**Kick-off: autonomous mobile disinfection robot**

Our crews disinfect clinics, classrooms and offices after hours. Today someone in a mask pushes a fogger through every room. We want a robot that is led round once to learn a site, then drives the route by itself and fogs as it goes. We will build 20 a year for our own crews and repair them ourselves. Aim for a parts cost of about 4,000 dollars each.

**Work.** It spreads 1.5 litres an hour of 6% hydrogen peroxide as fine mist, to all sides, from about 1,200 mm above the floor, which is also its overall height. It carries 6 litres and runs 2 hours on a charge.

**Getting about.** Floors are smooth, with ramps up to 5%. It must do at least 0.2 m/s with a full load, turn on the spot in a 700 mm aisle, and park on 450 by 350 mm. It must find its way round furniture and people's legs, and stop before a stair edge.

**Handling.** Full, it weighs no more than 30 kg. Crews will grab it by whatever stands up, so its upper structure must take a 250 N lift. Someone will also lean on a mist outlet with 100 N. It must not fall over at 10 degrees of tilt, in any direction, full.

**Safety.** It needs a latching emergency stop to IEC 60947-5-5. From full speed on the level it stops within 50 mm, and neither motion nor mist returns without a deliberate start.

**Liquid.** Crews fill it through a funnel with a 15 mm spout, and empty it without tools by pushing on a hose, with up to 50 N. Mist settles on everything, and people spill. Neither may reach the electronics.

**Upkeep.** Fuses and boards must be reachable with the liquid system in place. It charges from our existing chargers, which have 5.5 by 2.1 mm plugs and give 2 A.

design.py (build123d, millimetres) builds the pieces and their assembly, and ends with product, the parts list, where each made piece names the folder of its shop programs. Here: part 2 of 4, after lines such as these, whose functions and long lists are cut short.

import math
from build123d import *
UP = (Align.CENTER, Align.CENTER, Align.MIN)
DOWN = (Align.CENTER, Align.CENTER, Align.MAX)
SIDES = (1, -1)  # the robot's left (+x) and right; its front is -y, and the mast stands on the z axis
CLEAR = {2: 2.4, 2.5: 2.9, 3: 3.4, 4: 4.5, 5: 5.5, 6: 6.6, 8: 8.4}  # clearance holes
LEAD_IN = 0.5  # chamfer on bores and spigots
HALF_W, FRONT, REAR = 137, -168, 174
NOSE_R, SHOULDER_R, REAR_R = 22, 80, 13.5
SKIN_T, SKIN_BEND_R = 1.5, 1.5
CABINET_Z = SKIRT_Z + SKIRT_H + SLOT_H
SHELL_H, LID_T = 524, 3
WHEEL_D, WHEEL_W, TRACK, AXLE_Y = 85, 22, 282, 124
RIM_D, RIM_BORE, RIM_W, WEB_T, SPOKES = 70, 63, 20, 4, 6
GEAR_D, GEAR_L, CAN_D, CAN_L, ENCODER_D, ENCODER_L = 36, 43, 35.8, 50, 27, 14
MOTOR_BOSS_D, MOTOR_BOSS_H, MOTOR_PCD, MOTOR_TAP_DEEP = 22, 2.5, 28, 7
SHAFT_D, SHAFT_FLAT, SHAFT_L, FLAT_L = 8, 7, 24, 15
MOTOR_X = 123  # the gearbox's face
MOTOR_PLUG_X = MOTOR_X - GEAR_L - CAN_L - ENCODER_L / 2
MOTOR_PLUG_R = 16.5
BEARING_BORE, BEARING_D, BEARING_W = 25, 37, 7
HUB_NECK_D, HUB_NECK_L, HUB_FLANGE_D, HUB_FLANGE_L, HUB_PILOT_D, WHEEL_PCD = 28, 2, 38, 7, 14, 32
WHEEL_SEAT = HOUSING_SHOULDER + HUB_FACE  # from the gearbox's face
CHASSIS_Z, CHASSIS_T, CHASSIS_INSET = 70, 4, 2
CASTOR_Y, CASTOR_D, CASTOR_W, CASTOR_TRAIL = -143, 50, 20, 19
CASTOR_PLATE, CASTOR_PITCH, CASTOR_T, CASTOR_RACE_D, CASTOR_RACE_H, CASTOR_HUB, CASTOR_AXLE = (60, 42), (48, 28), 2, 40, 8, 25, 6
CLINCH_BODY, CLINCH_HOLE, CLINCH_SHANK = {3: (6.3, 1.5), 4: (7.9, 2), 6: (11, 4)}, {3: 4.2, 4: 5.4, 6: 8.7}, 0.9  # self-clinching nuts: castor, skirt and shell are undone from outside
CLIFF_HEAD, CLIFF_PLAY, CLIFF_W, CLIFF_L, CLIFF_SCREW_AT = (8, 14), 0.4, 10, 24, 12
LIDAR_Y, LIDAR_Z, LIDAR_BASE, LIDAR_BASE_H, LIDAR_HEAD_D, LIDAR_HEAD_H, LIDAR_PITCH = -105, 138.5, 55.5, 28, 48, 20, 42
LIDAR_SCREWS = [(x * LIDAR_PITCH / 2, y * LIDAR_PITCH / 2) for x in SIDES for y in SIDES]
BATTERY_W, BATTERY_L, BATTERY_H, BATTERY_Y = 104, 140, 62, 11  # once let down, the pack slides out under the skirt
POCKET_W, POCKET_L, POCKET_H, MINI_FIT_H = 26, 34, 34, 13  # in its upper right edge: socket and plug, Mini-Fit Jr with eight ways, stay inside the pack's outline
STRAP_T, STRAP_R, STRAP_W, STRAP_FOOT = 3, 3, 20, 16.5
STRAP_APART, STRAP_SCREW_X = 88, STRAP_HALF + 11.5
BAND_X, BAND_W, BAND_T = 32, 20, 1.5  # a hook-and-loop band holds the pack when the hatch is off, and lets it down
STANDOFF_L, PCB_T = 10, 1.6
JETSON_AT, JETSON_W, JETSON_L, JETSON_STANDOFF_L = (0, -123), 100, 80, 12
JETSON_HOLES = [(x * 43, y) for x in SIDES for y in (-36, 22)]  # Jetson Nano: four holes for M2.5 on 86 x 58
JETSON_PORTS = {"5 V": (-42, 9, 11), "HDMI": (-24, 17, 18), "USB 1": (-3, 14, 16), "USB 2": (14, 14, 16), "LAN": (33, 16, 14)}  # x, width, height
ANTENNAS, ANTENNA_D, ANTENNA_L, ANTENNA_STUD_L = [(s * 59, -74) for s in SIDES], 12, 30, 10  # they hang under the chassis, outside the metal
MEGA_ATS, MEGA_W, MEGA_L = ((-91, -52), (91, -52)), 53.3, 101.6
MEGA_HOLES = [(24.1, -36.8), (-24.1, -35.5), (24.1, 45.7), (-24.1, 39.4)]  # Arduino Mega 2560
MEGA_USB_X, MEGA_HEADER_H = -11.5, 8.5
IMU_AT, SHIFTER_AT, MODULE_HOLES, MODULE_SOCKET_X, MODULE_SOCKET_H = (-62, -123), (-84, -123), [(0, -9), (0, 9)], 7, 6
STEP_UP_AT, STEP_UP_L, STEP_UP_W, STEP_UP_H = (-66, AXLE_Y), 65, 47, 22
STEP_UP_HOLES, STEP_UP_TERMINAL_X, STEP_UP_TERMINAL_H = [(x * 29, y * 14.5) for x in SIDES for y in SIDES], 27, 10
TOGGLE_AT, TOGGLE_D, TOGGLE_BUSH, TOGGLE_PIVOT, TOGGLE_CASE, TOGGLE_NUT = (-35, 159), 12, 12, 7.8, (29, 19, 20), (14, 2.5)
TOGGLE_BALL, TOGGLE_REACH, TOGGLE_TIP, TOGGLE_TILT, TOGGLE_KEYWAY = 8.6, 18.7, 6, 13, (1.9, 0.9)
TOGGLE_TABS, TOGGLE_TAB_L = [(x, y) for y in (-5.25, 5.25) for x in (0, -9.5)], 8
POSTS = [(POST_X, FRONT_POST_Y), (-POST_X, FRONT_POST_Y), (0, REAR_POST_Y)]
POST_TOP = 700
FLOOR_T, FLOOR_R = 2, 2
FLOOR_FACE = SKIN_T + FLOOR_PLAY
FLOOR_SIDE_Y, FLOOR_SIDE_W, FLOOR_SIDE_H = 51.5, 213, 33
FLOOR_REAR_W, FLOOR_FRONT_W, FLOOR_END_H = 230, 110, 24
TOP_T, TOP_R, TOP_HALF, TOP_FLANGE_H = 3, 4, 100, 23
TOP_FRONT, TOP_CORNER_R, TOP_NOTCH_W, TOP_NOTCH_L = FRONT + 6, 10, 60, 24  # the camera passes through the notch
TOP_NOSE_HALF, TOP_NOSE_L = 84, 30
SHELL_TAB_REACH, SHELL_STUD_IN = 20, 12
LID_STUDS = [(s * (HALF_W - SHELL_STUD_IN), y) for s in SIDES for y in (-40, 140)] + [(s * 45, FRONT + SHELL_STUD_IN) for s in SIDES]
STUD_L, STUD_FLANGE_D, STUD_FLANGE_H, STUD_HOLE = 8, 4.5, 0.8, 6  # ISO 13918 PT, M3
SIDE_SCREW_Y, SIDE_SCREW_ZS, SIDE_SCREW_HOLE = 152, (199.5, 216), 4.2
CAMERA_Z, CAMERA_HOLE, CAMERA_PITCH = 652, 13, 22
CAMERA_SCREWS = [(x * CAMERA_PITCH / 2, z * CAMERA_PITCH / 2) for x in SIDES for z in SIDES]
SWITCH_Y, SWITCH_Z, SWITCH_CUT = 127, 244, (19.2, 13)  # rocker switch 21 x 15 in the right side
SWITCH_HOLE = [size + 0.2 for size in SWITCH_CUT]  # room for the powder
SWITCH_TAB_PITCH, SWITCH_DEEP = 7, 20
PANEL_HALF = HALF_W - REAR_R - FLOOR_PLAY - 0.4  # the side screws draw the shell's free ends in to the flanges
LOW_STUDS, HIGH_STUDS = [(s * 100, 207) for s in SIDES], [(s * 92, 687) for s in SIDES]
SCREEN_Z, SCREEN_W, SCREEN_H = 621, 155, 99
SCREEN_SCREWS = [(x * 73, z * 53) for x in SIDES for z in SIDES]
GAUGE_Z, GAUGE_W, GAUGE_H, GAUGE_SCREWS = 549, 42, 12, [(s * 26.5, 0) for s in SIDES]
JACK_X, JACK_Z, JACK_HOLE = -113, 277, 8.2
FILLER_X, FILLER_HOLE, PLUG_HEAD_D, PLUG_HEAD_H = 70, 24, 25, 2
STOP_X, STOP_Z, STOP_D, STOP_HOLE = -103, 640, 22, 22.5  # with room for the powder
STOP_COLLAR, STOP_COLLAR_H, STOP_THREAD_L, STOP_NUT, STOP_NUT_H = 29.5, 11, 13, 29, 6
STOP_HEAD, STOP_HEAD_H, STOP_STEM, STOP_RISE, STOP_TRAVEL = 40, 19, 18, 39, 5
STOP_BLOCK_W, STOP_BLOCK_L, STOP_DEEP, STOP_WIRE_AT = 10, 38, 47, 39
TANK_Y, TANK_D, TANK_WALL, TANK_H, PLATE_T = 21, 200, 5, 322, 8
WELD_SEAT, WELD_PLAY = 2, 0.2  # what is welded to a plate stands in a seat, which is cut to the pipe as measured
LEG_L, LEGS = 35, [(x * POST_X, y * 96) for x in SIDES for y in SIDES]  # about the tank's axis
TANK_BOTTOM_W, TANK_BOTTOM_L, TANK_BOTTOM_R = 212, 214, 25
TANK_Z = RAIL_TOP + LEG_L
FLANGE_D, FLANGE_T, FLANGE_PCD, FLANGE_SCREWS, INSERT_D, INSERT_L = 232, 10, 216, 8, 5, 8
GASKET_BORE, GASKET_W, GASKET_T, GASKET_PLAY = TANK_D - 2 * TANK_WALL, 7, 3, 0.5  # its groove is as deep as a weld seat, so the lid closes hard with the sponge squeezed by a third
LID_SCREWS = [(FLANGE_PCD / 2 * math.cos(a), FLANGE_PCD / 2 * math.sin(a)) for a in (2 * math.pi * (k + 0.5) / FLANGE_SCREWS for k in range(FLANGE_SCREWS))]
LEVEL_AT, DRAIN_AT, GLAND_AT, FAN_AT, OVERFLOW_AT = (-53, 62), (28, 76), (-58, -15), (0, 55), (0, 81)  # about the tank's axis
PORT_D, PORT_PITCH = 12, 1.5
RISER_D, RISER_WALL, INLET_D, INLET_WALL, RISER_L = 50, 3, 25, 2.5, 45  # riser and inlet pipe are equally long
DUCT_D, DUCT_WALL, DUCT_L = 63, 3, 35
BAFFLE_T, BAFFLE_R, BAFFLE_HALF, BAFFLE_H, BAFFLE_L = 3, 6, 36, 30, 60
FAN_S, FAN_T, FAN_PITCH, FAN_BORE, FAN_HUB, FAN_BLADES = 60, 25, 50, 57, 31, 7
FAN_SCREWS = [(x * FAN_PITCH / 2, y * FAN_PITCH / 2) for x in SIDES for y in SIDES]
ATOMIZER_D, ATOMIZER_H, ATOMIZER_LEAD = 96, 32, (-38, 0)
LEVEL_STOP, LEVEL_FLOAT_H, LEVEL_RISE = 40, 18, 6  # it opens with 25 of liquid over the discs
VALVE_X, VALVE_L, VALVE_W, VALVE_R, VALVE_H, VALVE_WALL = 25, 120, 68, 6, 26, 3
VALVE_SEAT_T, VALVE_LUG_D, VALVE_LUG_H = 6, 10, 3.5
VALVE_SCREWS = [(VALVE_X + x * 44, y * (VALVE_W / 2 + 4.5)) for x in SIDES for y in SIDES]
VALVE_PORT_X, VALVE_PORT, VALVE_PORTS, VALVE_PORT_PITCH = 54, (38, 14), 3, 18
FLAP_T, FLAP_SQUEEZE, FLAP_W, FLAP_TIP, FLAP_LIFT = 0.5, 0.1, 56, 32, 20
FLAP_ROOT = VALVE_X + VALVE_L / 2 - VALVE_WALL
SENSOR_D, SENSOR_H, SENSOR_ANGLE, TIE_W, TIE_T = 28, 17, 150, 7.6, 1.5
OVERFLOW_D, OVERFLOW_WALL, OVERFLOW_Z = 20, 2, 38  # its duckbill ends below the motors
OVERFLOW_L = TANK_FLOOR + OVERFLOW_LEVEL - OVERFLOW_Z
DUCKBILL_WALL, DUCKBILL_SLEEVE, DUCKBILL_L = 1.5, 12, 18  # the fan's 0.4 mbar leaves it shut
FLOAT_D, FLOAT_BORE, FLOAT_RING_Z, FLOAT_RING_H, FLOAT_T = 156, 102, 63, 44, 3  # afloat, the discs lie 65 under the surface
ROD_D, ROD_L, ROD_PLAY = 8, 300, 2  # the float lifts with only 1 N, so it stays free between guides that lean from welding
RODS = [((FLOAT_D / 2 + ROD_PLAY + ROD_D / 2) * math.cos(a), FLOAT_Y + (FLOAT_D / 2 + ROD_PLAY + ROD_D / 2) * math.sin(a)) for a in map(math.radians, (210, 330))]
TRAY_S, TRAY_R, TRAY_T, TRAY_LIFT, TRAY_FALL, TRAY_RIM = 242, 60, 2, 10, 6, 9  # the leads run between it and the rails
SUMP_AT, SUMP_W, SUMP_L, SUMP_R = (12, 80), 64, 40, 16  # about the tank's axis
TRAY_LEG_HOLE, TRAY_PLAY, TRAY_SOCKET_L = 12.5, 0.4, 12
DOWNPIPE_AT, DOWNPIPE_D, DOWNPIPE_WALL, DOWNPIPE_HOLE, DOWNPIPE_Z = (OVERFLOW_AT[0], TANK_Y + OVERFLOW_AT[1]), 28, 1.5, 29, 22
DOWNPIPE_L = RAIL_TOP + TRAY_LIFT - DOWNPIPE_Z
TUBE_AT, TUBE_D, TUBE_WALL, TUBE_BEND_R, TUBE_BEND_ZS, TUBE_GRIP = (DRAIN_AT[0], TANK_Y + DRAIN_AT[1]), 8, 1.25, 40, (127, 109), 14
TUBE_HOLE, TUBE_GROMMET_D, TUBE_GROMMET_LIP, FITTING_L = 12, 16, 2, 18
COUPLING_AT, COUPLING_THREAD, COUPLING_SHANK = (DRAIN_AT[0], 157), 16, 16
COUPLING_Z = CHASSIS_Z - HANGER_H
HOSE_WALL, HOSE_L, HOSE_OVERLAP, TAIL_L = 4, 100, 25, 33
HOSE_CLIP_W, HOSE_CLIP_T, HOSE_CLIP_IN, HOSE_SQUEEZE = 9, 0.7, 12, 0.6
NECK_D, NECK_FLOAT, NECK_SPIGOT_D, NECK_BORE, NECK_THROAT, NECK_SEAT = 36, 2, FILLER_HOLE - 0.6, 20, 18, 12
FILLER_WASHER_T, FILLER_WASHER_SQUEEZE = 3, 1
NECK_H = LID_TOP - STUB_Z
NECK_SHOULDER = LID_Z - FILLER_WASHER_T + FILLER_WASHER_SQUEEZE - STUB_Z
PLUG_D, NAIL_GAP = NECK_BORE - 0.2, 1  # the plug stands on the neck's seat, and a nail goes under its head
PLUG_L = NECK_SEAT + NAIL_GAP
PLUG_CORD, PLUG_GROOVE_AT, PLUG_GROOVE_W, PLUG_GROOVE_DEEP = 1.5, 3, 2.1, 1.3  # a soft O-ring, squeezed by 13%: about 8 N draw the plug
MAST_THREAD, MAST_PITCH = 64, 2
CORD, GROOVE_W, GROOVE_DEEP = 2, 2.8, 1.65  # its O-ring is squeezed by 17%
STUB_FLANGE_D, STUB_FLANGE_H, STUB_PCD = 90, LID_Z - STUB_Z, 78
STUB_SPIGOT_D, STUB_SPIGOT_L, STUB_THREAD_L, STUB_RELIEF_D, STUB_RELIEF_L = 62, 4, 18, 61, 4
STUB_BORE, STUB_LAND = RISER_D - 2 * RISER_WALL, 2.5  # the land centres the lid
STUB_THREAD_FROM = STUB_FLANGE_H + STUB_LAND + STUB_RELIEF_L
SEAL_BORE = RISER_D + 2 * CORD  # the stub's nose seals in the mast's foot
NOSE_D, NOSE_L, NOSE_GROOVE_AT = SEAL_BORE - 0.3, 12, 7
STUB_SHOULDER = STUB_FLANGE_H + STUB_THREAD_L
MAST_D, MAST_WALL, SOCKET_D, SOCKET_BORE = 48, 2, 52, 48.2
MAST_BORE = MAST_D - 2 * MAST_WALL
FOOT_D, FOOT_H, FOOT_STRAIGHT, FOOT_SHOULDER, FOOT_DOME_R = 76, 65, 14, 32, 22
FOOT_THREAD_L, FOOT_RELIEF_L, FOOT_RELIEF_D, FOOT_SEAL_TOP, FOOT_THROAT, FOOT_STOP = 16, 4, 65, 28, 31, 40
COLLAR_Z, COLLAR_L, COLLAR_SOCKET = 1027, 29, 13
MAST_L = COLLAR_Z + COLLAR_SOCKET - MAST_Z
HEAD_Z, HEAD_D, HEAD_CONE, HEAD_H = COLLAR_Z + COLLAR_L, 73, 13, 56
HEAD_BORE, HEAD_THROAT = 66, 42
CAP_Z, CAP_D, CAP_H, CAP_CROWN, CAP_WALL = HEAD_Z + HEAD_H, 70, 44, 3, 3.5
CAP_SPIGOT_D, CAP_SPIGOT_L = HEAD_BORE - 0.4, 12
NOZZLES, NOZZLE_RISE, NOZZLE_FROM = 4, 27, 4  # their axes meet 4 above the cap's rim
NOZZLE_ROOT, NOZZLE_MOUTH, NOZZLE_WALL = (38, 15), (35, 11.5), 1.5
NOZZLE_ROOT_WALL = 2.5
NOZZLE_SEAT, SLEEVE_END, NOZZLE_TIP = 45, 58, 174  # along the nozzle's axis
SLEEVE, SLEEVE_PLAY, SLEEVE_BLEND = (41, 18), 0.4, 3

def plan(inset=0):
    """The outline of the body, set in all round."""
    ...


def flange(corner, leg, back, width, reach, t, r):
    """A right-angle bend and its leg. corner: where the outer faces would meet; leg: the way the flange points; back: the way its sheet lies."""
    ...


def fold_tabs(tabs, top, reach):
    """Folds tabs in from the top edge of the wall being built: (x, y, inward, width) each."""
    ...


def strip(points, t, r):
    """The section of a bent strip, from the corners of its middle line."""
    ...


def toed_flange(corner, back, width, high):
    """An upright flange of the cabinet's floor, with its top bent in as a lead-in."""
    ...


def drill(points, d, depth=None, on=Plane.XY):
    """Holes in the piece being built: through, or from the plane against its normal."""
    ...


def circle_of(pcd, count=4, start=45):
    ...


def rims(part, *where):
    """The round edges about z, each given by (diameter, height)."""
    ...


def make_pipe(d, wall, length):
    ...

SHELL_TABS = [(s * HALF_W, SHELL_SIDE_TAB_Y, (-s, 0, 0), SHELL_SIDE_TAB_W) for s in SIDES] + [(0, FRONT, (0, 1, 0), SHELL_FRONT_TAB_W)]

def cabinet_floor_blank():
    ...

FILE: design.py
def make_cabinet_floor():
    """It shuts the cabinet below, and its flanges guide and hold the shell."""
    with BuildPart() as floor:
        extrude(cabinet_floor_blank(), amount=FLOOR_T, dir=(0, 0, 1))
        for s in SIDES:
            add(toed_flange((s * (HALF_W - FLOOR_FACE), FLOOR_SIDE_Y, 0), (-s, 0, 0), FLOOR_SIDE_W, FLOOR_SIDE_H))
        add(flange((0, REAR - SKIN_T, 0), (0, 0, 1), (0, -1, 0), FLOOR_REAR_W, FLOOR_END_H, FLOOR_T, FLOOR_R))
        add(toed_flange((0, FRONT + FLOOR_FACE, 0), (0, 1, 0), FLOOR_FRONT_W, FLOOR_END_H))
        drill([(SIDE_SCREW_Y, z - CABINET_Z) for z in SIDE_SCREW_ZS], CLINCH_HOLE[3], on=Plane.YZ)
        drill([(x, z - CABINET_Z) for x, z in LOW_STUDS], STUD_HOLE, on=Plane.XZ)
    return floor.part


def top_plate_blank():
    half = [(TOP_NOTCH_W / 2, TOP_FRONT + TOP_NOTCH_L), (TOP_NOTCH_W / 2, TOP_FRONT), (TOP_NOSE_HALF, TOP_FRONT), (TOP_HALF, TOP_FRONT + TOP_NOSE_L), (TOP_HALF, REAR - SKIN_T - TOP_T - TOP_R)]
    with BuildSketch() as blank:
        Polygon(*half, *[(-x, y) for x, y in half[::-1]], align=None)
        fillet([v for v in blank.vertices() if v.Y < 0], TOP_CORNER_R)
        for d, points in ((STUB_SPIGOT_D + 0.4, [(0, 0)]), (INLET_D + 2 * NECK_FLOAT, [(FILLER_X, 0)]), (CLEAR[4], circle_of(STUB_PCD)), (CLEAR[5], POSTS)):
            with Locations(*points):
                Circle(d / 2, mode=Mode.SUBTRACT)
    return blank.sketch


def make_top_plate():
    with BuildPart() as plate:
        extrude(top_plate_blank(), amount=TOP_T, dir=(0, 0, 1))
        add(flange((0, REAR - SKIN_T, TOP_T), (0, 0, -1), (0, -1, 0), 2 * TOP_HALF, TOP_FLANGE_H, TOP_T, TOP_R))
        drill([(x, z - POST_TOP) for x, z in HIGH_STUDS], STUD_HOLE, on=Plane.XZ)
    return plate.part


def make_shell():
    """Front, chamfers and sides in one sheet; the rear panel closes it."""
    with BuildPart() as shell:
        with BuildSketch():
            add(plan() - plan(SKIN_T))
            with Locations((0, REAR)):
                Rectangle(2 * (HALF_W - REAR_R), 4 * SKIN_T, mode=Mode.SUBTRACT)
        extrude(amount=SHELL_H)
        drill([(0, CAMERA_Z - CABINET_Z)], CAMERA_HOLE, on=Plane.XZ)
        drill([(x, CAMERA_Z - CABINET_Z + z) for x, z in CAMERA_SCREWS], CLEAR[2], on=Plane.XZ)
        drill([(SIDE_SCREW_Y, z - CABINET_Z) for z in SIDE_SCREW_ZS], SIDE_SCREW_HOLE, on=Plane.YZ)
        with BuildSketch(Plane.YZ), Locations((SWITCH_Y, SWITCH_Z - CABINET_Z)):
            Rectangle(*SWITCH_HOLE)
        extrude(amount=-HALF_W, mode=Mode.SUBTRACT)
        fold_tabs(SHELL_TABS, SHELL_H, SHELL_TAB_REACH)
        drill(LID_STUDS, STUD_HOLE)
    return shell.part


def make_rear_panel():
    """Lying flat: y is the height, and z = 0 the outer face."""
    with BuildPart() as panel:
        with BuildSketch():
            Rectangle(2 * PANEL_HALF, SHELL_H, align=(Align.CENTER, Align.MIN))
            with Locations((0, SCREEN_Z - CABINET_Z)):
                Rectangle(SCREEN_W, SCREEN_H, mode=Mode.SUBTRACT)
            with Locations((0, GAUGE_Z - CABINET_Z)):
                Rectangle(GAUGE_W, GAUGE_H, mode=Mode.SUBTRACT)
        extrude(amount=SKIN_T)
        drill([(x, SCREEN_Z - CABINET_Z + z) for x, z in SCREEN_SCREWS] + [(x, GAUGE_Z - CABINET_Z + z) for x, z in GAUGE_SCREWS], CLEAR[2.5])
        drill([(JACK_X, JACK_Z - CABINET_Z)], JACK_HOLE)
        drill([(STOP_X, STOP_Z - CABINET_Z)], STOP_HOLE)
    return panel.part


def make_lid():
    with BuildPart() as lid:
        extrude(plan(), amount=LID_T)
        drill([(0, 0)], MAST_THREAD + 0.5)
        drill([(FILLER_X, 0)], FILLER_HOLE)
    return lid.part


# Tank


def bottom_seats():
    """For the wall, and for the guide rods, which don't go through."""
    with BuildSketch() as seats:
        Circle(TANK_D / 2 + WELD_PLAY)
        Circle(TANK_D / 2 - TANK_WALL - WELD_PLAY, mode=Mode.SUBTRACT)
        with Locations(*RODS):
            Circle((ROD_D + WELD_PLAY) / 2)
    return seats.sketch

def make_tank_bottom():
    with BuildPart() as bottom:
        with BuildSketch():
            RectangleRounded(TANK_BOTTOM_W, TANK_BOTTOM_L, TANK_BOTTOM_R)
        extrude(amount=PLATE_T)
        extrude(Plane.XY.offset(PLATE_T) * bottom_seats(), amount=WELD_SEAT, dir=(0, 0, -1), mode=Mode.SUBTRACT)
        drill(LEGS, CLEAR[5])
        drill([LEVEL_AT], CLEAR[8])
        drill([DRAIN_AT], PORT_D)
        drill([OVERFLOW_AT], OVERFLOW_D + WELD_PLAY)
    return bottom.part


def make_overflow_pipe():
    return make_pipe(OVERFLOW_D, OVERFLOW_WALL, OVERFLOW_L)


def make_guide_rod():
    with BuildPart() as rod:
        Cylinder(ROD_D / 2, ROD_L, align=UP)
    return rod.part


def make_tank_wall():
    return make_pipe(TANK_D, TANK_WALL, TANK_H)


def make_tank_flange():
    with BuildPart() as ring:
        Cylinder(FLANGE_D / 2, FLANGE_T, align=UP)
        drill([(0, 0)], TANK_D + WELD_PLAY)
        drill(LID_SCREWS, INSERT_D)
    return ring.part


def make_tank_gasket():
    return make_pipe(GASKET_BORE + 2 * GASKET_W, GASKET_W, GASKET_T)


def lid_seats():
    """For the gasket, the air duct, and the baffle's two legs."""
    with BuildSketch() as seats:
        Circle(GASKET_BORE / 2 + GASKET_W + GASKET_PLAY)
        Circle(GASKET_BORE / 2 - GASKET_PLAY, mode=Mode.SUBTRACT)
        with Locations(FAN_AT):
            Circle((DUCT_D + WELD_PLAY) / 2)
        with Locations(*[(s * (BAFFLE_HALF - BAFFLE_T / 2), -TANK_Y) for s in SIDES]):
            SlotCenterToCenter(BAFFLE_L, BAFFLE_T + WELD_PLAY, rotation=90)
    return seats.sketch


def make_tank_lid():
    with BuildPart() as lid:
        Cylinder(FLANGE_D / 2, PLATE_T, align=UP)
        extrude(lid_seats(), amount=WELD_SEAT, dir=(0, 0, 1), mode=Mode.SUBTRACT)
        drill(LID_SCREWS, CLEAR[4])
        drill([(0, -TANK_Y)], RISER_D + WELD_PLAY)
        drill([(FILLER_X, -TANK_Y)], INLET_D + WELD_PLAY)
        drill([FAN_AT], FAN_BORE + 1)
        drill([(FAN_AT[0] + x, FAN_AT[1] + y) for x, y in FAN_SCREWS], 4)
        drill([GLAND_AT], PORT_D)
    return lid.part


def make_riser():
    with BuildPart() as riser:
        Cylinder(RISER_D / 2, RISER_L, align=UP)
        chamfer(rims(riser, (RISER_D, RISER_L)), 2 * LEAD_IN)  # leads into the hose
        drill([(0, 0)], RISER_D - 2 * RISER_WALL)
    return riser.part


def make_inlet_pipe():
    return make_pipe(INLET_D, INLET_WALL, RISER_L)


def make_air_duct():
    return make_pipe(DUCT_D, DUCT_WALL, DUCT_L)


def make_baffle():
    """A channel under the riser that throws large drops back."""
    leg = BAFFLE_HALF - BAFFLE_T / 2
    with BuildPart() as baffle:
        section = strip([(-leg, BAFFLE_H), (-leg, BAFFLE_T / 2), (leg, BAFFLE_T / 2), (leg, BAFFLE_H)], BAFFLE_T, BAFFLE_R)
        extrude(Plane.XZ * section, amount=BAFFLE_L / 2, both=True)
    return baffle.part


def valve_outline():
    """Of seat, flap and cover, with the four lugs."""
    with BuildSketch() as outline:
        with Locations((VALVE_X, 0)):
            RectangleRounded(VALVE_L, VALVE_W, VALVE_R)
        for x, y in VALVE_SCREWS[::2]:
            SlotCenterPoint((x, 0), (x, y), VALVE_LUG_D)
    return outline.sketch


def valve_room():
    with BuildSketch() as room, Locations((VALVE_X, 0)):
        RectangleRounded(VALVE_L - 2 * VALVE_WALL, VALVE_W - 2 * VALVE_WALL, VALVE_R - VALVE_WALL - 1)
    return room.sketch


def make_valve_seat():
    with BuildPart() as seat:
        with BuildSketch():
            add(valve_outline())
            with Locations((VALVE_PORT_X, 0)), GridLocations(0, VALVE_PORT_PITCH, 1, VALVE_PORTS):
                RectangleRounded(*VALVE_PORT, 3, mode=Mode.SUBTRACT)
        extrude(amount=VALVE_SEAT_T)
        drill([(0, 0)], FAN_BORE)
        drill(FAN_SCREWS, CLEAR[4])
        drill(VALVE_SCREWS, 3)
    return seat.part


def make_valve_flap():
    """The cover's gasket, with the flap as a tongue in it."""
    with BuildPart() as flap:
        with BuildSketch():
            add(valve_outline())
            add(valve_room(), mode=Mode.SUBTRACT)
            with Locations((FLAP_TIP, 0)):
                RectangleRounded(FLAP_ROOT + VALVE_WALL - FLAP_TIP, FLAP_W, VALVE_WALL, align=(Align.MIN, Align.CENTER))
        extrude(amount=FLAP_T)
        drill(VALVE_SCREWS, CLEAR[3])
    return flap.part


def make_valve_cover():
    with BuildPart() as cover:
        with BuildSketch(), Locations((VALVE_X, 0)):
            RectangleRounded(VALVE_L, VALVE_W, VALVE_R)
        extrude(amount=VALVE_H)
        fillet(cover.edges().group_by(Axis.Z)[-1], VALVE_WALL)
        extrude(valve_outline(), amount=VALVE_LUG_H, dir=(0, 0, 1))
        extrude(valve_room(), amount=VALVE_H - VALVE_WALL, dir=(0, 0, 1), mode=Mode.SUBTRACT)
        drill(VALVE_SCREWS, CLEAR[3])
    return cover.part


def make_drip_tray():
    """About the tank's axis, and z = 0 lies on the rails. Its floor falls from all sides to the sump."""
    eaves = TRAY_LIFT + TRAY_FALL
    with BuildPart() as tray:
        for wall, mode in ((0, Mode.ADD), (TRAY_T, Mode.SUBTRACT)):
            with BuildSketch(Plane.XY.offset(TRAY_LIFT + wall)), Locations(SUMP_AT):
                RectangleRounded(SUMP_W, SUMP_L, SUMP_R)
            for z in (eaves + wall, eaves + TRAY_RIM):
                with BuildSketch(Plane.XY.offset(z)):
                    RectangleRounded(TRAY_S - 2 * wall, TRAY_S - 2 * wall, TRAY_R - wall)
            loft(ruled=True, mode=mode)
        with Locations(*LEGS):  # sleeves round the legs stand on the rails, and the tank shuts them in
            Cylinder(TRAY_LEG_HOLE / 2 + TRAY_T, LEG_L - TRAY_PLAY, align=UP)
        drill(LEGS, TRAY_LEG_HOLE)
        sump = Plane.XY.offset(TRAY_LIFT)
        with Locations(sump), Locations(OVERFLOW_AT):
            Cylinder(DOWNPIPE_D / 2 + TRAY_T, TRAY_SOCKET_L, align=DOWN)
        drill([OVERFLOW_AT], DOWNPIPE_D + TRAY_PLAY, TRAY_SOCKET_L, sump)
        drill([OVERFLOW_AT], DOWNPIPE_D - 2 * DOWNPIPE_WALL)
        drill([DRAIN_AT], TUBE_HOLE)
    return tray.part


def make_downpipe():
    return make_pipe(DOWNPIPE_D, DOWNPIPE_WALL, DOWNPIPE_L)


def make_filler_neck():
    """z = 0 stands on the top plate."""
    with BuildPart() as neck:
        for d, z0, z1 in ((INLET_D, -TAIL_L, 0), (NECK_D, 0, NECK_SHOULDER), (NECK_SPIGOT_D, NECK_SHOULDER, NECK_H)):
            with Locations((0, 0, z0)):
                Cylinder(d / 2, z1 - z0, align=UP)
        drill([(0, 0)], NECK_THROAT)
        drill([(0, 0)], NECK_BORE, NECK_SEAT, Plane.XY.offset(NECK_H))
        chamfer(rims(neck, (INLET_D, -TAIL_L)), 2 * LEAD_IN)
        chamfer(rims(neck, (NECK_SPIGOT_D, NECK_H), (NECK_BORE, NECK_H)), LEAD_IN)
    return neck.part


def make_filler_washer():
    return make_pipe(NECK_D, (NECK_D - NECK_SPIGOT_D) / 2, FILLER_WASHER_T)


def make_filler_plug():
    with BuildPart() as plug:
        Cylinder(PLUG_D / 2, PLUG_L, align=UP)
        with Locations((0, 0, PLUG_L)):
            Cylinder(PLUG_HEAD_D / 2, PLUG_HEAD_H, align=UP)
        chamfer(rims(plug, (PLUG_D, 0), (PLUG_HEAD_D, PLUG_L + PLUG_HEAD_H)), LEAD_IN)
        with BuildSketch(Plane.XZ), Locations((NECK_BORE / 2 - PLUG_GROOVE_DEEP, PLUG_GROOVE_AT)):
            Rectangle(PLUG_CORD, PLUG_GROOVE_W, align=Align.MIN)
        revolve(axis=Axis.Z, mode=Mode.SUBTRACT)
    return plug.part


# Mast


def make_outlet_stub():
    """It carries the lid on its flange, the riser's hose on its tail, and the mast on its thread."""
    top = STUB_SHOULDER
    with BuildPart() as stub:
        for d, z0, z1 in (
            (RISER_D, -TAIL_L, 0), (STUB_SPIGOT_D, -STUB_SPIGOT_L, 0), (STUB_FLANGE_D, 0, STUB_FLANGE_H), (MAST_THREAD, STUB_FLANGE_H, STUB_FLANGE_H + STUB_LAND),
            (STUB_RELIEF_D, STUB_FLANGE_H, top), (MAST_THREAD, STUB_THREAD_FROM, top), (NOSE_D, top, top + NOSE_L),
        ):
            with Locations((0, 0, z0)):
                Cylinder(d / 2, z1 - z0, align=UP)
        drill([(0, 0)], STUB_BORE)
        with BuildSketch(Plane.XZ), Locations((SEAL_BORE / 2 - GROOVE_DEEP, top + NOSE_GROOVE_AT)):
            Rectangle(CORD, GROOVE_W, align=Align.MIN)
        revolve(axis=Axis.Z, mode=Mode.SUBTRACT)
        chamfer(rims(stub, (NOSE_D, top + NOSE_L), (STUB_SPIGOT_D, -STUB_SPIGOT_L)), LEAD_IN)
        chamfer(rims(stub, (MAST_THREAD, top)), 3 * LEAD_IN)
        chamfer(rims(stub, (RISER_D, -TAIL_L)), 2 * LEAD_IN)
        drill(circle_of(STUB_PCD), 4)
    return stub.part


def make_mast_foot():
    relief = FOOT_THREAD_L + FOOT_RELIEF_L
    with BuildPart() as foot:
        with BuildSketch(Plane.XZ):
            with BuildLine():
                RadiusArc((FOOT_D / 2, FOOT_STRAIGHT), (SOCKET_D / 2, FOOT_SHOULDER), -FOOT_DOME_R)
                Polyline(
                    (SOCKET_D / 2, FOOT_SHOULDER), (SOCKET_D / 2, FOOT_H), (SOCKET_BORE / 2, FOOT_H), (SOCKET_BORE / 2, FOOT_STOP), (HEAD_THROAT / 2, FOOT_STOP), (HEAD_THROAT / 2, FOOT_THROAT),
                    (SEAL_BORE / 2, FOOT_SEAL_TOP), (SEAL_BORE / 2, relief), (FOOT_RELIEF_D / 2, relief), (FOOT_RELIEF_D / 2, FOOT_THREAD_L), (MAST_THREAD / 2, FOOT_THREAD_L), (MAST_THREAD / 2, 0),
                    (FOOT_D / 2, 0), (FOOT_D / 2, FOOT_STRAIGHT),
                )
            make_face()
        revolve(axis=Axis.Z)
        chamfer(rims(foot, (SOCKET_BORE, FOOT_H), (MAST_THREAD, 0)), LEAD_IN)
        chamfer(rims(foot, (SEAL_BORE, relief)), 2 * LEAD_IN)
    return foot.part


def make_mast_tube():
    return make_pipe(MAST_D, MAST_WALL, MAST_L)


def make_mast_collar():
    with BuildPart() as collar:
        Cylinder(SOCKET_D / 2, COLLAR_L, align=UP)
        drill([(0, 0)], MAST_BORE)
        for end in (Plane.XY.offset(COLLAR_L), Plane.XY.reverse()):
            drill([(0, 0)], SOCKET_BORE, COLLAR_SOCKET, end)
        chamfer(rims(collar, (SOCKET_BORE, 0), (SOCKET_BORE, COLLAR_L)), LEAD_IN)
    return collar.part


def make_head_hub():
    with BuildPart() as hub:
        with BuildSketch(Plane.XZ):
            Polygon(
                (HEAD_THROAT / 2, -COLLAR_SOCKET), (MAST_D / 2, -COLLAR_SOCKET), (MAST_D / 2, 0), (SOCKET_D / 2, 0), (HEAD_D / 2, HEAD_CONE), (HEAD_D / 2, HEAD_H),
                (HEAD_BORE / 2, HEAD_H), (HEAD_BORE / 2, HEAD_CONE + 2), (HEAD_THROAT / 2, 0), align=None,
            )
        revolve(axis=Axis.Z)
        chamfer(rims(hub, (MAST_D, -COLLAR_SOCKET), (HEAD_BORE, HEAD_H)), LEAD_IN)
    return hub.part


def nozzle_plane(k, along):
    """Square to the axis of nozzle k, so far along it, in the cap's coordinates; x is the slot's width."""
    turn, rise = math.radians(45 + 360 * k / NOZZLES), math.radians(NOZZLE_RISE)
    way = Vector(math.cos(turn) * math.cos(rise), math.sin(turn) * math.cos(rise), math.sin(rise))
    return Plane(Vector(0, 0, NOZZLE_FROM) + way * along, (-math.sin(turn), math.cos(turn), 0), way)


def make_nozzle_cap():
    outer, inner, spigot = CAP_D / 2, CAP_D / 2 - CAP_WALL, CAP_SPIGOT_D / 2
    crown = (outer**2 + CAP_CROWN**2) / (2 * CAP_CROWN)
    with BuildPart() as cap:
        with BuildSketch(Plane.XZ):
            with BuildLine():
                Polyline((0, CAP_H + CAP_CROWN), (0, -CAP_SPIGOT_L), (spigot - LEAD_IN, -CAP_SPIGOT_L), (spigot, LEAD_IN - CAP_SPIGOT_L), (spigot, 0), (outer, 0), (outer, CAP_H))
                RadiusArc((outer, CAP_H), (0, CAP_H + CAP_CROWN), -crown)
            make_face()
        revolve(axis=Axis.Z)
        fillet(rims(cap, (CAP_D, CAP_H)), 1.5)
        with BuildSketch(*[nozzle_plane(k, SLEEVE_END) for k in range(NOZZLES)]):
            SlotOverall(*SLEEVE)
        extrude(amount=outer * 0.7 - SLEEVE_END)
        roots = cap.edges().filter_by(lambda e: abs(math.hypot((e @ 0.5).X, (e @ 0.5).Y) - outer) < 0.01 and e.geom_type != GeomType.LINE and 1 < (e @ 0.5).Z < CAP_H - 3)
        fillet(roots, SLEEVE_BLEND)
        with BuildSketch(Plane.XZ):
            Polygon((0, -CAP_SPIGOT_L), (spigot - CAP_WALL, -CAP_SPIGOT_L), (spigot - CAP_WALL, 1), (inner, 4), (inner, CAP_H - CAP_WALL), (0, CAP_H + CAP_CROWN - CAP_WALL), align=None)
        revolve(axis=Axis.Z, mode=Mode.SUBTRACT)
        for size, grow, depth in ((NOZZLE_ROOT, SLEEVE_PLAY, NOZZLE_SEAT), (NOZZLE_ROOT, -2 * NOZZLE_ROOT_WALL, outer * 0.7)):
            with BuildSketch(*[nozzle_plane(k, SLEEVE_END) for k in range(NOZZLES)]):
                SlotOverall(size[0] + grow, size[1] + grow)
            extrude(amount=depth - SLEEVE_END, mode=Mode.SUBTRACT)
    return cap.part


def make_nozzle():
    with BuildPart() as nozzle:
        for root, mouth, mode in ((0, 0, Mode.ADD), (NOZZLE_ROOT_WALL, NOZZLE_WALL, Mode.SUBTRACT)):
            for along, (wide, high), wall in ((NOZZLE_SEAT, NOZZLE_ROOT, root), (SLEEVE_END, NOZZLE_ROOT, root), (NOZZLE_TIP, NOZZLE_MOUTH, mouth)):
                with BuildSketch(Plane.XY.offset(along - NOZZLE_SEAT)):
                    SlotOverall(wide - 2 * wall, high - 2 * wall)
            loft(ruled=True, mode=mode)
        chamfer(nozzle.faces().sort_by(Axis.Z)[0].outer_wire().edges(), 0.4)
    return nozzle.part


# Bought units, to catalogue sizes


def make_gearbox():
    with BuildPart() as box:
        Cylinder(GEAR_D / 2, GEAR_L, align=DOWN)
        chamfer(box.edges().filter_by(GeomType.CIRCLE), 0.4)
        Cylinder(MOTOR_BOSS_D / 2, MOTOR_BOSS_H, align=UP)
        drill(circle_of(MOTOR_PCD), 3, MOTOR_TAP_DEEP)
        drill([(0, 0)], SHAFT_D + 0.1, MOTOR_BOSS_H + 12, Plane.XY.offset(MOTOR_BOSS_H))
    return box.part


def make_motor():
    with BuildPart() as motor:
        with Locations((0, 0, -GEAR_L)):
            Cylinder(CAN_D / 2, CAN_L, align=DOWN)
        fillet(motor.edges().group_by(Axis.Z)[0], 1)
        with Locations((0, 0, -GEAR_L - CAN_L)):
            Cylinder(ENCODER_D / 2, ENCODER_L, align=DOWN)  # the encoder's cap
        with Locations((MOTOR_PLUG_R, 0, MOTOR_PLUG_X - MOTOR_X)):
            Box(6, 14, 6, align=(Align.MAX, Align.CENTER, Align.CENTER))  # six-way socket
    return motor.part


def make_motor_shaft():
    with BuildPart() as shaft:
        with Locations((0, 0, SHAFT_L)):
            Cylinder(SHAFT_D / 2, SHAFT_L + 11.9, align=DOWN)
        chamfer(shaft.edges().group_by(Axis.Z)[-1], 0.4)
        with Locations((SHAFT_FLAT, 0, SHAFT_L)):
            Box(SHAFT_D, SHAFT_D, FLAT_L, align=DOWN, mode=Mode.SUBTRACT)
    return shaft.part


def make_bearing_ring(bore, outside):
    with BuildPart() as ring:
        Cylinder(outside / 2, BEARING_W, align=UP)
        drill([(0, 0)], bore)
        chamfer(rims(ring, *[(d, z) for d in (BEARING_BORE, BEARING_D) for z in (0, BEARING_W)]), 0.3)
    return ring.part


def make_wheel_centre():
    """Dished, so that the bearing lies inside the tyre; z = 0 is the tyre's middle."""
    seat = MOTOR_X + WHEEL_SEAT - TRACK / 2
    with BuildPart() as centre:
        with BuildSketch(Plane.XY.offset(seat)):
            Circle(RIM_BORE / 2 - 1.5)
            Circle(HUB_FLANGE_D / 2 + 1, mode=Mode.SUBTRACT)
            with PolarLocations(0, SPOKES):
                Rectangle(RIM_BORE, 7, mode=Mode.SUBTRACT)
        windows = centre.pending_faces[:]
        with BuildSketch(Plane.XY.offset(seat)):
            Circle(RIM_D / 2)
        extrude(amount=WEB_T)
        extrude(windows, amount=WEB_T, mode=Mode.SUBTRACT)
        with BuildSketch():
            Circle(RIM_D / 2)
            Circle(RIM_BORE / 2, mode=Mode.SUBTRACT)
        extrude(amount=RIM_W / 2, both=True)
        drill([(0, 0)], HUB_PILOT_D + 0.1)
        drill(circle_of(WHEEL_PCD), CLEAR[3])
    return centre.part


def make_tyre():
    with BuildPart() as tyre:
        Cylinder(WHEEL_D / 2, WHEEL_W)
        fillet(tyre.edges().filter_by(GeomType.CIRCLE), 4)
        drill([(0, 0)], RIM_D)
    return tyre.part


def make_castor_plate():
    crown = 2 * CASTOR_T + CASTOR_RACE_H
    with BuildPart() as plate:
        with BuildSketch():
            RectangleRounded(*CASTOR_PLATE, 5)
        extrude(amount=-CASTOR_T)
        with GridLocations(*CASTOR_PITCH, 2, 2):
            Hole(3.1)
        with Locations((0, 0, -CASTOR_T)):
            Cone(0.46 * CASTOR_RACE_D, 0.36 * CASTOR_RACE_D, CASTOR_RACE_H / 2 - 0.1, align=DOWN)  # upper ball race
        Cylinder(4, crown + 0.1, align=DOWN)  # king pin
        with Locations((0, 0, -crown - 0.1)):
            Cone(3.6, 5.8, 1.8, align=DOWN)
    return plate.part


def make_castor_fork():
    top, axle = -CASTOR_T - CASTOR_RACE_H, CASTOR_D / 2 - CHASSIS_Z
    with BuildPart() as fork:
        with BuildSketch(Plane.XZ), Locations((0, top - CHASSIS_Z)):
            RectangleRounded(CASTOR_HUB + 2 * CASTOR_T, 2 * CHASSIS_Z, 5)
            RectangleRounded(CASTOR_HUB, 2 * (CHASSIS_Z - CASTOR_T), 3, mode=Mode.SUBTRACT)
        extrude(amount=CASTOR_D, both=True)
        with BuildSketch(Plane.YZ):
            with Locations((CASTOR_TRAIL, axle)):
                Circle(8)
            with Locations((0, top - CASTOR_RACE_H / 2)):
                Rectangle(CASTOR_RACE_D, CASTOR_RACE_H)
            make_hull()
        extrude(amount=CASTOR_D, both=True, mode=Mode.INTERSECT)
        with Locations((0, 0, top)):
            Cone(CASTOR_RACE_D / 2, 0.46 * CASTOR_RACE_D, CASTOR_RACE_H / 2, align=UP)  # lower ball race
            Cylinder(4.1, 3 * CASTOR_RACE_H, mode=Mode.SUBTRACT)
        with Locations(Location((0, CASTOR_TRAIL, axle), (0, 90, 0))):
            Cylinder(CASTOR_AXLE / 2, CASTOR_HUB + 2 * CASTOR_T + 10)
        for s in SIDES:  # the axle bolt's head and nut
            with BuildSketch(Plane((s * (CASTOR_HUB / 2 + CASTOR_T), CASTOR_TRAIL, axle), (0, 1, 0), (s, 0, 0))):
                RegularPolygon(5, 6, major_radius=False)
            extrude(amount=4)
    return fork.part


def make_castor_wheel():
    with BuildPart() as wheel:
        Cylinder(CASTOR_D / 2, CASTOR_W)
        fillet(wheel.edges().filter_by(GeomType.CIRCLE), 3)
        with Locations((0, 0, CASTOR_W / 2), (0, 0, -CASTOR_W / 2)):
            Cylinder(CASTOR_D / 3, CASTOR_W / 2, mode=Mode.SUBTRACT)
        Cylinder(7.5, CASTOR_HUB - 0.4)
        drill([(0, 0)], CASTOR_AXLE + 0.2)
    return wheel.part


def make_lidar_base():
    with BuildPart() as base:
        with BuildSketch():
            RectangleRounded(LIDAR_BASE, LIDAR_BASE, 5)
        extrude(amount=LIDAR_BASE_H)
        chamfer(base.edges().group_by(Axis.Z)[-1], 1)
        with Locations((0, LIDAR_BASE / 2, 7)):
            Box(12, 6, 7)  # socket
        drill([(0, 0)], 20.2, 8, Plane.XY.offset(LIDAR_BASE_H))
        drill(LIDAR_SCREWS, 3, 6, Plane.XY.offset(6))
    return base.part


def make_lidar_head():
    with BuildPart() as head:
        with Locations((0, 0, 0.3)):
            Cylinder(LIDAR_HEAD_D / 2, LIDAR_HEAD_H, align=UP)
        fillet(head.edges().group_by(Axis.Z)[-1], 2)
        Cylinder(10, 15.8)
        drill([(s * 8, 11.5) for s in SIDES], 11, 4, Plane.XZ.offset(LIDAR_HEAD_D / 2))  # sender and receiver
    return head.part


def make_battery():
    with BuildPart() as battery:
        Box(BATTERY_W, BATTERY_L, BATTERY_H, align=UP)
        fillet(battery.edges(), 3)
        with Locations((POCKET_W / 2 - BATTERY_W / 2, 0, BATTERY_H - POCKET_H)):
            Box(POCKET_W, POCKET_L, POCKET_H, align=UP, mode=Mode.SUBTRACT)
            Box(10, 18, MINI_FIT_H, align=UP)  # keyed socket
    return battery.part


def make_battery_band():
    """It goes round the pack and over both straps; z = 0 is the pack's underside."""
    half = [(BATTERY_L / 2, 0), (BATTERY_L / 2, BATTERY_H), ((STRAP_APART + STRAP_W) / 2, BATTERY_H + STRAP_T)]
    with BuildPart() as band:
        with BuildSketch(Plane.YZ):
            held = Polygon(*half, *[(-y, z) for y, z in half[::-1]], align=None)
            offset(amount=BAND_T)
            add(held, mode=Mode.SUBTRACT)
        extrude(amount=BAND_W / 2, both=True)
    return band.part


def make_antenna():
    """z = 0 lies on the chassis, and the stud points to -z."""
    with BuildPart() as antenna:
        Cone(ANTENNA_D / 2 + 1, ANTENNA_D / 2 - 1, ANTENNA_L, align=UP)
        fillet(antenna.edges().group_by(Axis.Z)[-1], 3)
        Cylinder(4, ANTENNA_STUD_L, align=DOWN)
    return antenna.part


def make_computer():
    with BuildPart() as computer:
        with BuildSketch():
            RectangleRounded(JETSON_W, JETSON_L, 3)
        extrude(amount=PCB_T)
        drill(JETSON_HOLES, 2.75)
        for x, wide, high in JETSON_PORTS.values():
            with Locations((x, JETSON_L / 2 - 7, PCB_T)):
                Box(wide, 14, high, align=UP)
        with Locations((-46.5, -7, PCB_T)):
            Box(5, 50, MEGA_HEADER_H, align=UP)  # 40-way header
        with Locations((0, -12, PCB_T)):
            Box(70, 45, 8, align=UP)  # processor module
            with GridLocations(5, 0, 12, 1):
                Box(1.5, 40, 25, align=UP)  # heat sink
    return computer.part


def make_microcontroller():
    with BuildPart() as board:
        Box(MEGA_W, MEGA_L, PCB_T, align=UP)
        drill(MEGA_HOLES, 3.2)
        for x, y, wide, long, high in (
            (MEGA_USB_X, -MEGA_L / 2 + 4, 12, 16, 11), (17, -MEGA_L / 2 + 5, 9, 13, 11), (0, 10, 14, 14, 1.4),  # USB, supply, processor
            (-24.1, 2, 2.5, 66, MEGA_HEADER_H), (24.1, 8, 2.5, 62, MEGA_HEADER_H), (0, 44.5, 40, 5, MEGA_HEADER_H),  # headers
        ):
            with Locations((x, y, PCB_T)):
                Box(wide, long, high, align=UP)
    return board.part


def make_module(sides):
    """A small board with one chip, and an I2C socket on each of these sides."""
    with BuildPart() as board:
        Box(20, 26, PCB_T, align=UP)
        drill(MODULE_HOLES, 3.2)
        with Locations((0, 0, PCB_T)):
            Box(4, 4, 1, align=UP)
        with Locations(*[(s * MODULE_SOCKET_X, 0, PCB_T) for s in sides]):
            Box(4.5, 10, MODULE_SOCKET_H, align=UP)
    return board.part


def make_step_up():
    with BuildPart() as unit:
        Box(STEP_UP_L, STEP_UP_W - 10, PCB_T, align=UP)
        drill(STEP_UP_HOLES, 3.2)
        with Locations(*[(0, s * (STEP_UP_W / 2 - 5), PCB_T) for s in SIDES]):
            Box(34, 10, STEP_UP_H, align=UP)  # heat sinks
        with Locations(*[(x, s * STEP_UP_W / 2, PCB_T) for s in SIDES for x in range(-12, 13, 6)]):
            Box(4, 9, STEP_UP_H, align=UP, mode=Mode.SUBTRACT)
        with Locations((-4, 0, PCB_T)):
            Cylinder(11, 12, align=UP)  # choke
        with Locations((STEP_UP_TERMINAL_X, 0, PCB_T)):
            Box(8, 20, STEP_UP_TERMINAL_H, align=UP)  # screw terminals
    return unit.part


def make_camera():
    """z = 0 lies on the inside of the shell, and the lens points to +z."""
    with BuildPart() as camera:
        with BuildSketch():
            RectangleRounded(30, 30, 3)
        extrude(amount=-12)
        Cylinder(CAMERA_HOLE / 2 - 0.2, SKIN_T + 0.5, align=UP)
        with Locations((0, 0, SKIN_T + 0.5)):
            Cone(2.5, 4.5, 1.2, align=DOWN, mode=Mode.SUBTRACT)
        with Locations((0, -6, -12)):
            Box(11, 8, 6, align=DOWN)  # socket
        drill(CAMERA_SCREWS, 2, 6)
    return camera.part

def make_screen():
    with BuildPart() as screen:
        with BuildSketch():
            Rectangle(SCREEN_W + 6, SCREEN_H + 2)
            with Locations(*SCREEN_SCREWS):
                RectangleRounded(9, 8, 2)
        extrude(amount=-6.5)
        Box(SCREEN_W - 0.6, SCREEN_H - 0.6, SKIN_T, align=UP)
        with Locations((-55, -30, -6.5)):
            Box(30, 12, 7, align=DOWN)  # HDMI and USB sockets
        drill(SCREEN_SCREWS, 2.5, 6.5)
    return screen.part


def make_gauge():
    with BuildPart() as gauge:
        with BuildSketch():
            RectangleRounded(60, 16, 2)
        extrude(amount=-6.5)
        Box(GAUGE_W - 0.6, GAUGE_H - 0.6, SKIN_T, align=UP)
        drill(GAUGE_SCREWS, 2.5, 6.5)
    return gauge.part


def make_switch_housing():
    long, wide = SWITCH_CUT
    with BuildPart() as housing:
        with BuildSketch():
            RectangleRounded(21, 15, 1)
        extrude(amount=2)
        Box(long - 0.3, wide - 0.3, 12.5, align=DOWN)
        with BuildSketch(Plane.XZ):  # snap wedges
            Polygon((long / 2 - 0.2, -SKIN_T), (long / 2 - 0.2, -8), (long / 2 + 0.5, -SKIN_T - 0.05), align=None)
            mirror(about=Plane.YZ)
        extrude(amount=2.8, both=True)
        with Locations((0, 0, -4.6)):
            Box(long - 2.3, wide - 1.7, 10, align=UP, mode=Mode.SUBTRACT)
        with Locations(Location((0, 0, 1), (90, 0, 0))):
            Cylinder(0.65, wide - 0.8, mode=Mode.SUBTRACT)
        with Locations(*[(x, 0, -SWITCH_DEEP) for x in (0, SWITCH_TAB_PITCH)]):
            Box(0.8, 4.8, 7.5, align=UP)  # tabs
    return housing.part


def make_switch_rocker():
    r, rise = SWITCH_CUT[0] / 2 - 1.3, math.tan(math.radians(10))
    with BuildPart() as rocker:
        with BuildSketch(Plane.XZ):
            Circle(r)
            Polygon((0, 1.3), (-r, 1.3 + r * rise), (-r, -2), (r, -2), (r, 1.3 + r * rise), align=None, mode=Mode.INTERSECT)
        extrude(amount=SWITCH_CUT[1] / 2 - 1, both=True)
        Cylinder(0.6, SWITCH_CUT[1] - 0.9, rotation=(90, 0, 0))
    return rocker.part


def make_stop_body():
    """z = 0 lies on the outside of the panel."""
    with BuildPart() as body:
        Cylinder(STOP_COLLAR / 2, STOP_COLLAR_H, align=UP)
        fillet(body.edges().group_by(Axis.Z)[-1], 1.2)
        Cylinder(STOP_D / 2, STOP_THREAD_L, align=DOWN)
        drill([(0, 0)], STOP_STEM + 0.3, STOP_TRAVEL + 1, Plane.XY.offset(STOP_COLLAR_H))
    return body.part


def make_stop_head():
    with BuildPart() as head:
        with Locations((0, 0, STOP_RISE)):
            Cylinder(STOP_HEAD / 2, STOP_HEAD_H, align=DOWN)
            fillet(head.edges().group_by(Axis.Z)[-1], STOP_HEAD_H / 2)
            fillet(head.edges().group_by(Axis.Z)[0], 1.5)
            Cylinder(STOP_STEM / 2, STOP_RISE - STOP_COLLAR_H + 1, align=DOWN)
    return head.part


def make_stop_nut():
    with BuildPart() as nut:
        with BuildSketch():
            Circle(STOP_NUT / 2)
            Circle(STOP_D / 2, mode=Mode.SUBTRACT)
            with PolarLocations(STOP_NUT / 2, 12):
                Circle(1.5, mode=Mode.SUBTRACT)
        extrude(amount=-STOP_NUT_H)
    return nut.part


def make_stop_contacts():
    with BuildPart() as contacts:
        with Locations((0, 0, -STOP_THREAD_L)):
            Box(STOP_COLLAR, STOP_COLLAR, 6, align=DOWN)  # it latches on the body's end
            fillet(contacts.edges().filter_by(Axis.Z), 2)
            Box(STOP_BLOCK_W, STOP_BLOCK_L, STOP_DEEP - STOP_THREAD_L, align=DOWN)
        drill([(0, s * (STOP_BLOCK_L / 2 - 5)) for s in SIDES], 6.5, 3, Plane.XY.offset(3 - STOP_DEEP))  # sunk terminal screws
    return contacts.part


def make_toggle_body():
    """The case lies behind the chassis at z = 0, and the bush points to +z."""
    with BuildPart() as body:
        Cylinder(TOGGLE_D / 2, TOGGLE_BUSH, align=UP)
        chamfer(body.edges().group_by(Axis.Z)[-1], LEAD_IN)
        with Locations((TOGGLE_D / 2, 0)):
            Box(2 * TOGGLE_KEYWAY[1], TOGGLE_KEYWAY[0], TOGGLE_BUSH, align=UP, mode=Mode.SUBTRACT)
        drill([(0, 0)], TOGGLE_BALL + 0.1, 9, Plane.XY.offset(TOGGLE_BUSH))
        Box(*TOGGLE_CASE, align=DOWN)
        with Locations(*[(x, y, -TOGGLE_CASE[2]) for x, y in TOGGLE_TABS]):
            Box(0.8, 6.3, TOGGLE_TAB_L, align=DOWN)
    return body.part


def make_toggle_lever():
    with BuildPart() as lever:
        Sphere(TOGGLE_BALL / 2)
        Cone(2, TOGGLE_TIP / 2 - 0.1, TOGGLE_REACH, align=UP)
        with Locations((0, 0, TOGGLE_REACH)):
            Sphere(TOGGLE_TIP / 2)
    return lever.part


def make_cliff_sensor():
    """z = 0 lies on the chassis, whose window takes its head."""
    with BuildPart() as sensor:
        with BuildSketch():
            RectangleRounded(*CLIFF_HEAD, 2)
        extrude(amount=-CHASSIS_T)
        drill([(0, s * 3.5) for s in SIDES], 4.5, 1, Plane.XY.offset(1 - CHASSIS_T))  # sender and receiver
        with Locations((0, CLIFF_SCREW_AT + 4 - CLIFF_L / 2)):
            Box(CLIFF_W, CLIFF_L, PCB_T, align=UP)
        Box(4.5, 8, PCB_T + MODULE_SOCKET_H, align=UP)  # keyed socket
        drill([(0, CLIFF_SCREW_AT)], 3.2)
    return sensor.part


def make_charge_socket():
    with BuildPart() as socket:
        Cylinder(5, 2, align=UP)
        Cylinder(4, 8, align=DOWN)
        Cylinder(3.25, 13, align=DOWN)
        drill([(0, 0)], 5.6, 11, Plane.XY.offset(2))
        Cylinder(1, 10, align=DOWN)
    return socket.part


def make_fan_frame():
    with BuildPart() as frame:
        with BuildSketch():
            RectangleRounded(FAN_S, FAN_S, 4)
            Circle(FAN_BORE / 2, mode=Mode.SUBTRACT)
        extrude(amount=FAN_T)
        Cylinder(FAN_HUB / 2, 3, align=UP)  # the motor's base, on three struts
        with PolarLocations(0, 3, 90):
            Box(FAN_BORE / 2 + 0.5, 3.5, 3, align=(Align.MIN, Align.CENTER, Align.MIN))
        Cylinder(1.5, 16, align=UP)
        drill(FAN_SCREWS, 4.3)
    return frame.part


def make_fan_rotor():
    low, high = 3.4, FAN_T - 0.5
    with BuildPart() as rotor:
        with Locations((0, 0, (low + high) / 2)):
            with PolarLocations(FAN_BORE / 4 + 6, FAN_BLADES):
                Box(15, 1.2, 20, rotation=(40, 0, 0))
            Cylinder(FAN_BORE / 2 - 0.8, high - low, mode=Mode.INTERSECT)
            Cylinder(FAN_HUB / 2, high - low)
        drill([(0, 0)], 3.1, 16.1, Plane.XY.offset(16.1))
    return rotor.part


def make_atomizer():
    with BuildPart() as atomizer:
        Cylinder(ATOMIZER_D / 2, ATOMIZER_H, align=UP)
        fillet(atomizer.edges().filter_by(GeomType.CIRCLE), 2)
        drill(circle_of(48, 3, 0), 20, 4, Plane.XY.offset(ATOMIZER_H))  # ceramic discs
        with Locations((*ATOMIZER_LEAD, ATOMIZER_H)):
            Cylinder(4.5, 8, align=UP)  # the lead's sleeve
    return atomizer.part


def make_float():
    """A ring, drawn solid, with a basket under it in which the atomizer lies."""
    basket = ATOMIZER_D / 2 + 0.3
    with BuildPart() as ring:
        with BuildSketch(Plane.XZ), Locations(((FLOAT_D + FLOAT_BORE) / 4, FLOAT_RING_Z + FLOAT_RING_H / 2)):
            RectangleRounded((FLOAT_D - FLOAT_BORE) / 2, FLOAT_RING_H, 8)
        revolve(axis=Axis.Z)
        Cylinder(basket + FLOAT_T, 14, align=UP)
        with PolarLocations(basket + 2.5, 4, 45):
            Box(5, 14, FLOAT_RING_Z + FLOAT_RING_H / 2, align=UP)
        drill([(0, 0)], 2 * basket, 14 - FLOAT_T, Plane.XY.offset(14))
        drill([(0, 0)], 60)
    return ring.part


def make_level_stem():
    with BuildPart() as stem:
        for d, z0, z1 in ((8, -PLATE_T - 7, LEVEL_STOP), (15, 0, 5), (12, LEVEL_STOP - 2, LEVEL_STOP), (7, 0, LEVEL_STOP + LEVEL_FLOAT_H + LEVEL_RISE), (12, LEVEL_STOP + LEVEL_FLOAT_H + LEVEL_RISE, LEVEL_STOP + LEVEL_FLOAT_H + LEVEL_RISE + 2)):
            with Locations((0, 0, z0)):
                Cylinder(d / 2, z1 - z0, align=UP)
    return stem.part


def make_level_float():
    with BuildPart() as bob:
        Cylinder(11, LEVEL_FLOAT_H, align=UP)
        fillet(bob.edges().filter_by(GeomType.CIRCLE), 2)
        drill([(0, 0)], 7.4)
    return bob.part


def make_full_sensor():
    """It feels the liquid through the wall, which lies on z = 0."""
    with BuildPart() as sensor:
        Cylinder(SENSOR_D / 2, SENSOR_H, align=UP)
        fillet(sensor.edges().group_by(Axis.Z)[-1], 1)
    return sensor.part


def make_sensor_tie():
    """Round the tank, and over the sensor's back, which lies toward +x."""
    r, back = TANK_D / 2, Vector(TANK_D / 2 + SENSOR_H, SENSOR_D / 2)
    turn = math.atan2(back.Y, back.X) + math.acos(r / back.length)
    leaves = Vector(r * math.cos(turn), r * math.sin(turn))
    with BuildPart() as tie:
        with BuildSketch():
            with BuildLine():
                Polyline(leaves, back, (back.X, -back.Y), (leaves.X, -leaves.Y))
                ThreePointArc((leaves.X, -leaves.Y), (-r, 0), leaves)
            held = make_face()
            offset(amount=TIE_T)
            add(held, mode=Mode.SUBTRACT)
        extrude(amount=TIE_W / 2, both=True)
        with Locations((0, r + TIE_T / 2)):
            Box(11, 7, 12, align=(Align.CENTER, Align.MIN, Align.CENTER))  # its head
    return tie.part


def make_duckbill():
    """z = 0 lies at the pipe's end, and the lips below it are shut."""
    bore = OVERFLOW_D - 2 * HOSE_SQUEEZE
    with BuildPart() as valve:
        for wall, mode in ((DUCKBILL_WALL, Mode.ADD), (0, Mode.SUBTRACT)):
            with BuildPart(mode=mode):
                r = bore / 2 + wall
                with BuildSketch(Plane.XZ):
                    half = [(wall + 0.1, -DUCKBILL_L - wall), (r + 1, -1 - wall), (r + 1, DUCKBILL_SLEEVE)]
                    Polygon(*half, *[(-x, z) for x, z in half[::-1]], align=None)
                extrude(amount=OVERFLOW_D, both=True)
                Cylinder(r, 3 * DUCKBILL_L, mode=Mode.INTERSECT)
    return valve.part


def make_drain_fitting():
    with BuildPart() as fitting:
        Cylinder(PORT_D / 2, PLATE_T, align=UP)
        with BuildSketch():
            RegularPolygon(8.5, 6, major_radius=False)
        extrude(amount=-5)
        Cylinder(7, FITTING_L, align=DOWN)
        drill([(0, 0)], TUBE_D - 2 * TUBE_WALL)
        drill([(0, 0)], TUBE_D, TUBE_GRIP, Plane.XY.offset(TUBE_GRIP - FITTING_L))
    return fitting.part


def make_drain_tube():
    """As it lies in the robot."""
    top, bottom = (*TUBE_AT, TANK_Z - FITTING_L + TUBE_GRIP), (*COUPLING_AT, COUPLING_Z + COUPLING_SHANK - TUBE_GRIP)
    with BuildPart() as tube:
        with BuildLine():
            FilletPolyline(top, (*TUBE_AT, TUBE_BEND_ZS[0]), (*COUPLING_AT, TUBE_BEND_ZS[1]), bottom, radius=TUBE_BEND_R)
        with BuildSketch(Plane(top)):
            Circle(TUBE_D / 2)
            Circle(TUBE_D / 2 - TUBE_WALL, mode=Mode.SUBTRACT)
        sweep()
    return tube.part


def make_drain_coupling():
    """z = 0 lies under its hanger; its valve opens when a hose is plugged in from the rear."""
    with BuildPart() as coupling:
        Cylinder(COUPLING_THREAD / 2, COUPLING_SHANK, align=UP)
        with BuildSketch():
            RegularPolygon(10, 6, major_radius=False)
        extrude(amount=-4)
        Cylinder(7, 20, align=DOWN)
        with Locations(Location((0, 0, -12), (-90, 0, 0))):
            Cylinder(6, 16, align=UP)
        drill([(0, -12)], 8, 8, Plane.XZ.offset(-8))
        mouth = Plane.XY.offset(COUPLING_SHANK)
        drill([(0, 0)], TUBE_D - 2 * TUBE_WALL, COUPLING_SHANK + 14, mouth)
        drill([(0, 0)], TUBE_D, TUBE_GRIP, mouth)
    return coupling.part


def make_tube_grommet(panel):
    """z = 0 is the panel's underside, where its tapered lip catches."""
    with BuildPart() as grommet:
        Cone(TUBE_HOLE / 2 - 0.8, TUBE_HOLE / 2 + 0.8, TUBE_GROMMET_LIP, align=DOWN)
        Cylinder(TUBE_HOLE / 2, panel, align=UP)
        with Locations((0, 0, panel)):
            Cylinder(TUBE_GROMMET_D / 2, TUBE_GROMMET_LIP, align=UP)
        fillet(grommet.edges().group_by(Axis.Z)[-1], TUBE_GROMMET_LIP / 2)
        drill([(0, 0)], TUBE_D - HOSE_SQUEEZE)
    return grommet.part


def make_hose(bore):
    """The clips press it a few tenths closer than its pipes."""
    return make_pipe(bore + 2 * HOSE_WALL, HOSE_WALL + HOSE_SQUEEZE / 2, HOSE_L)


def make_hose_clip(bore):
    """Drawn tight on a hose of this bore, with its screw toward -y."""
    r = bore / 2 + HOSE_WALL - HOSE_SQUEEZE
    with BuildPart() as clip:
        Cylinder(r + HOSE_CLIP_T, HOSE_CLIP_W)
        with Locations((0, -r - 4.5)):
            Box(15, 9, HOSE_CLIP_W + 2)
        with BuildSketch(Plane.YZ), Locations((-r - 5, 0)):
            RegularPolygon(3.5, 6, major_radius=False)
        extrude(amount=-13)
        drill([(0, 0)], 2 * r)
    return clip.part


def make_gland():
    with BuildPart() as gland:
        Cylinder(PORT_D / 2, 8, align=DOWN)
        with BuildSketch():
            RegularPolygon(7.5, 6, major_radius=False)
        extrude(amount=3.5)
        Cylinder(6, 6, align=UP)
        with Locations((0, 0, 5.5)):
            Cylinder(8.35, 16.5, align=UP)
        fillet(gland.edges().group_by(Axis.Z)[-1], 3)
        drill([(0, 0)], 5.4)
    return gland.part


def make_grommet(hole, bore, panel):
    """A thin nylon bush, with a flange above the panel and a barb below it."""
    with BuildPart() as grommet:
        with BuildSketch(Plane.XZ):
            r = hole / 2 - 0.05
            Polygon((bore / 2, -3), (r - 0.3, -3), (r + 0.45, 0), (r, 0), (r, panel), (r + 2, panel), (r + 2, panel + 1.5), (bore / 2, panel + 1.5), align=None)
        revolve(axis=Axis.Z)
        fillet(rims(grommet, (bore, panel + 1.5)), 1)
        with Locations((0, 0, panel)), PolarLocations(hole / 2, 6, 15):  # slits let the barb spring in
            Box(hole / 2, 1.2, panel + 4, align=DOWN, mode=Mode.SUBTRACT)
    return grommet.part
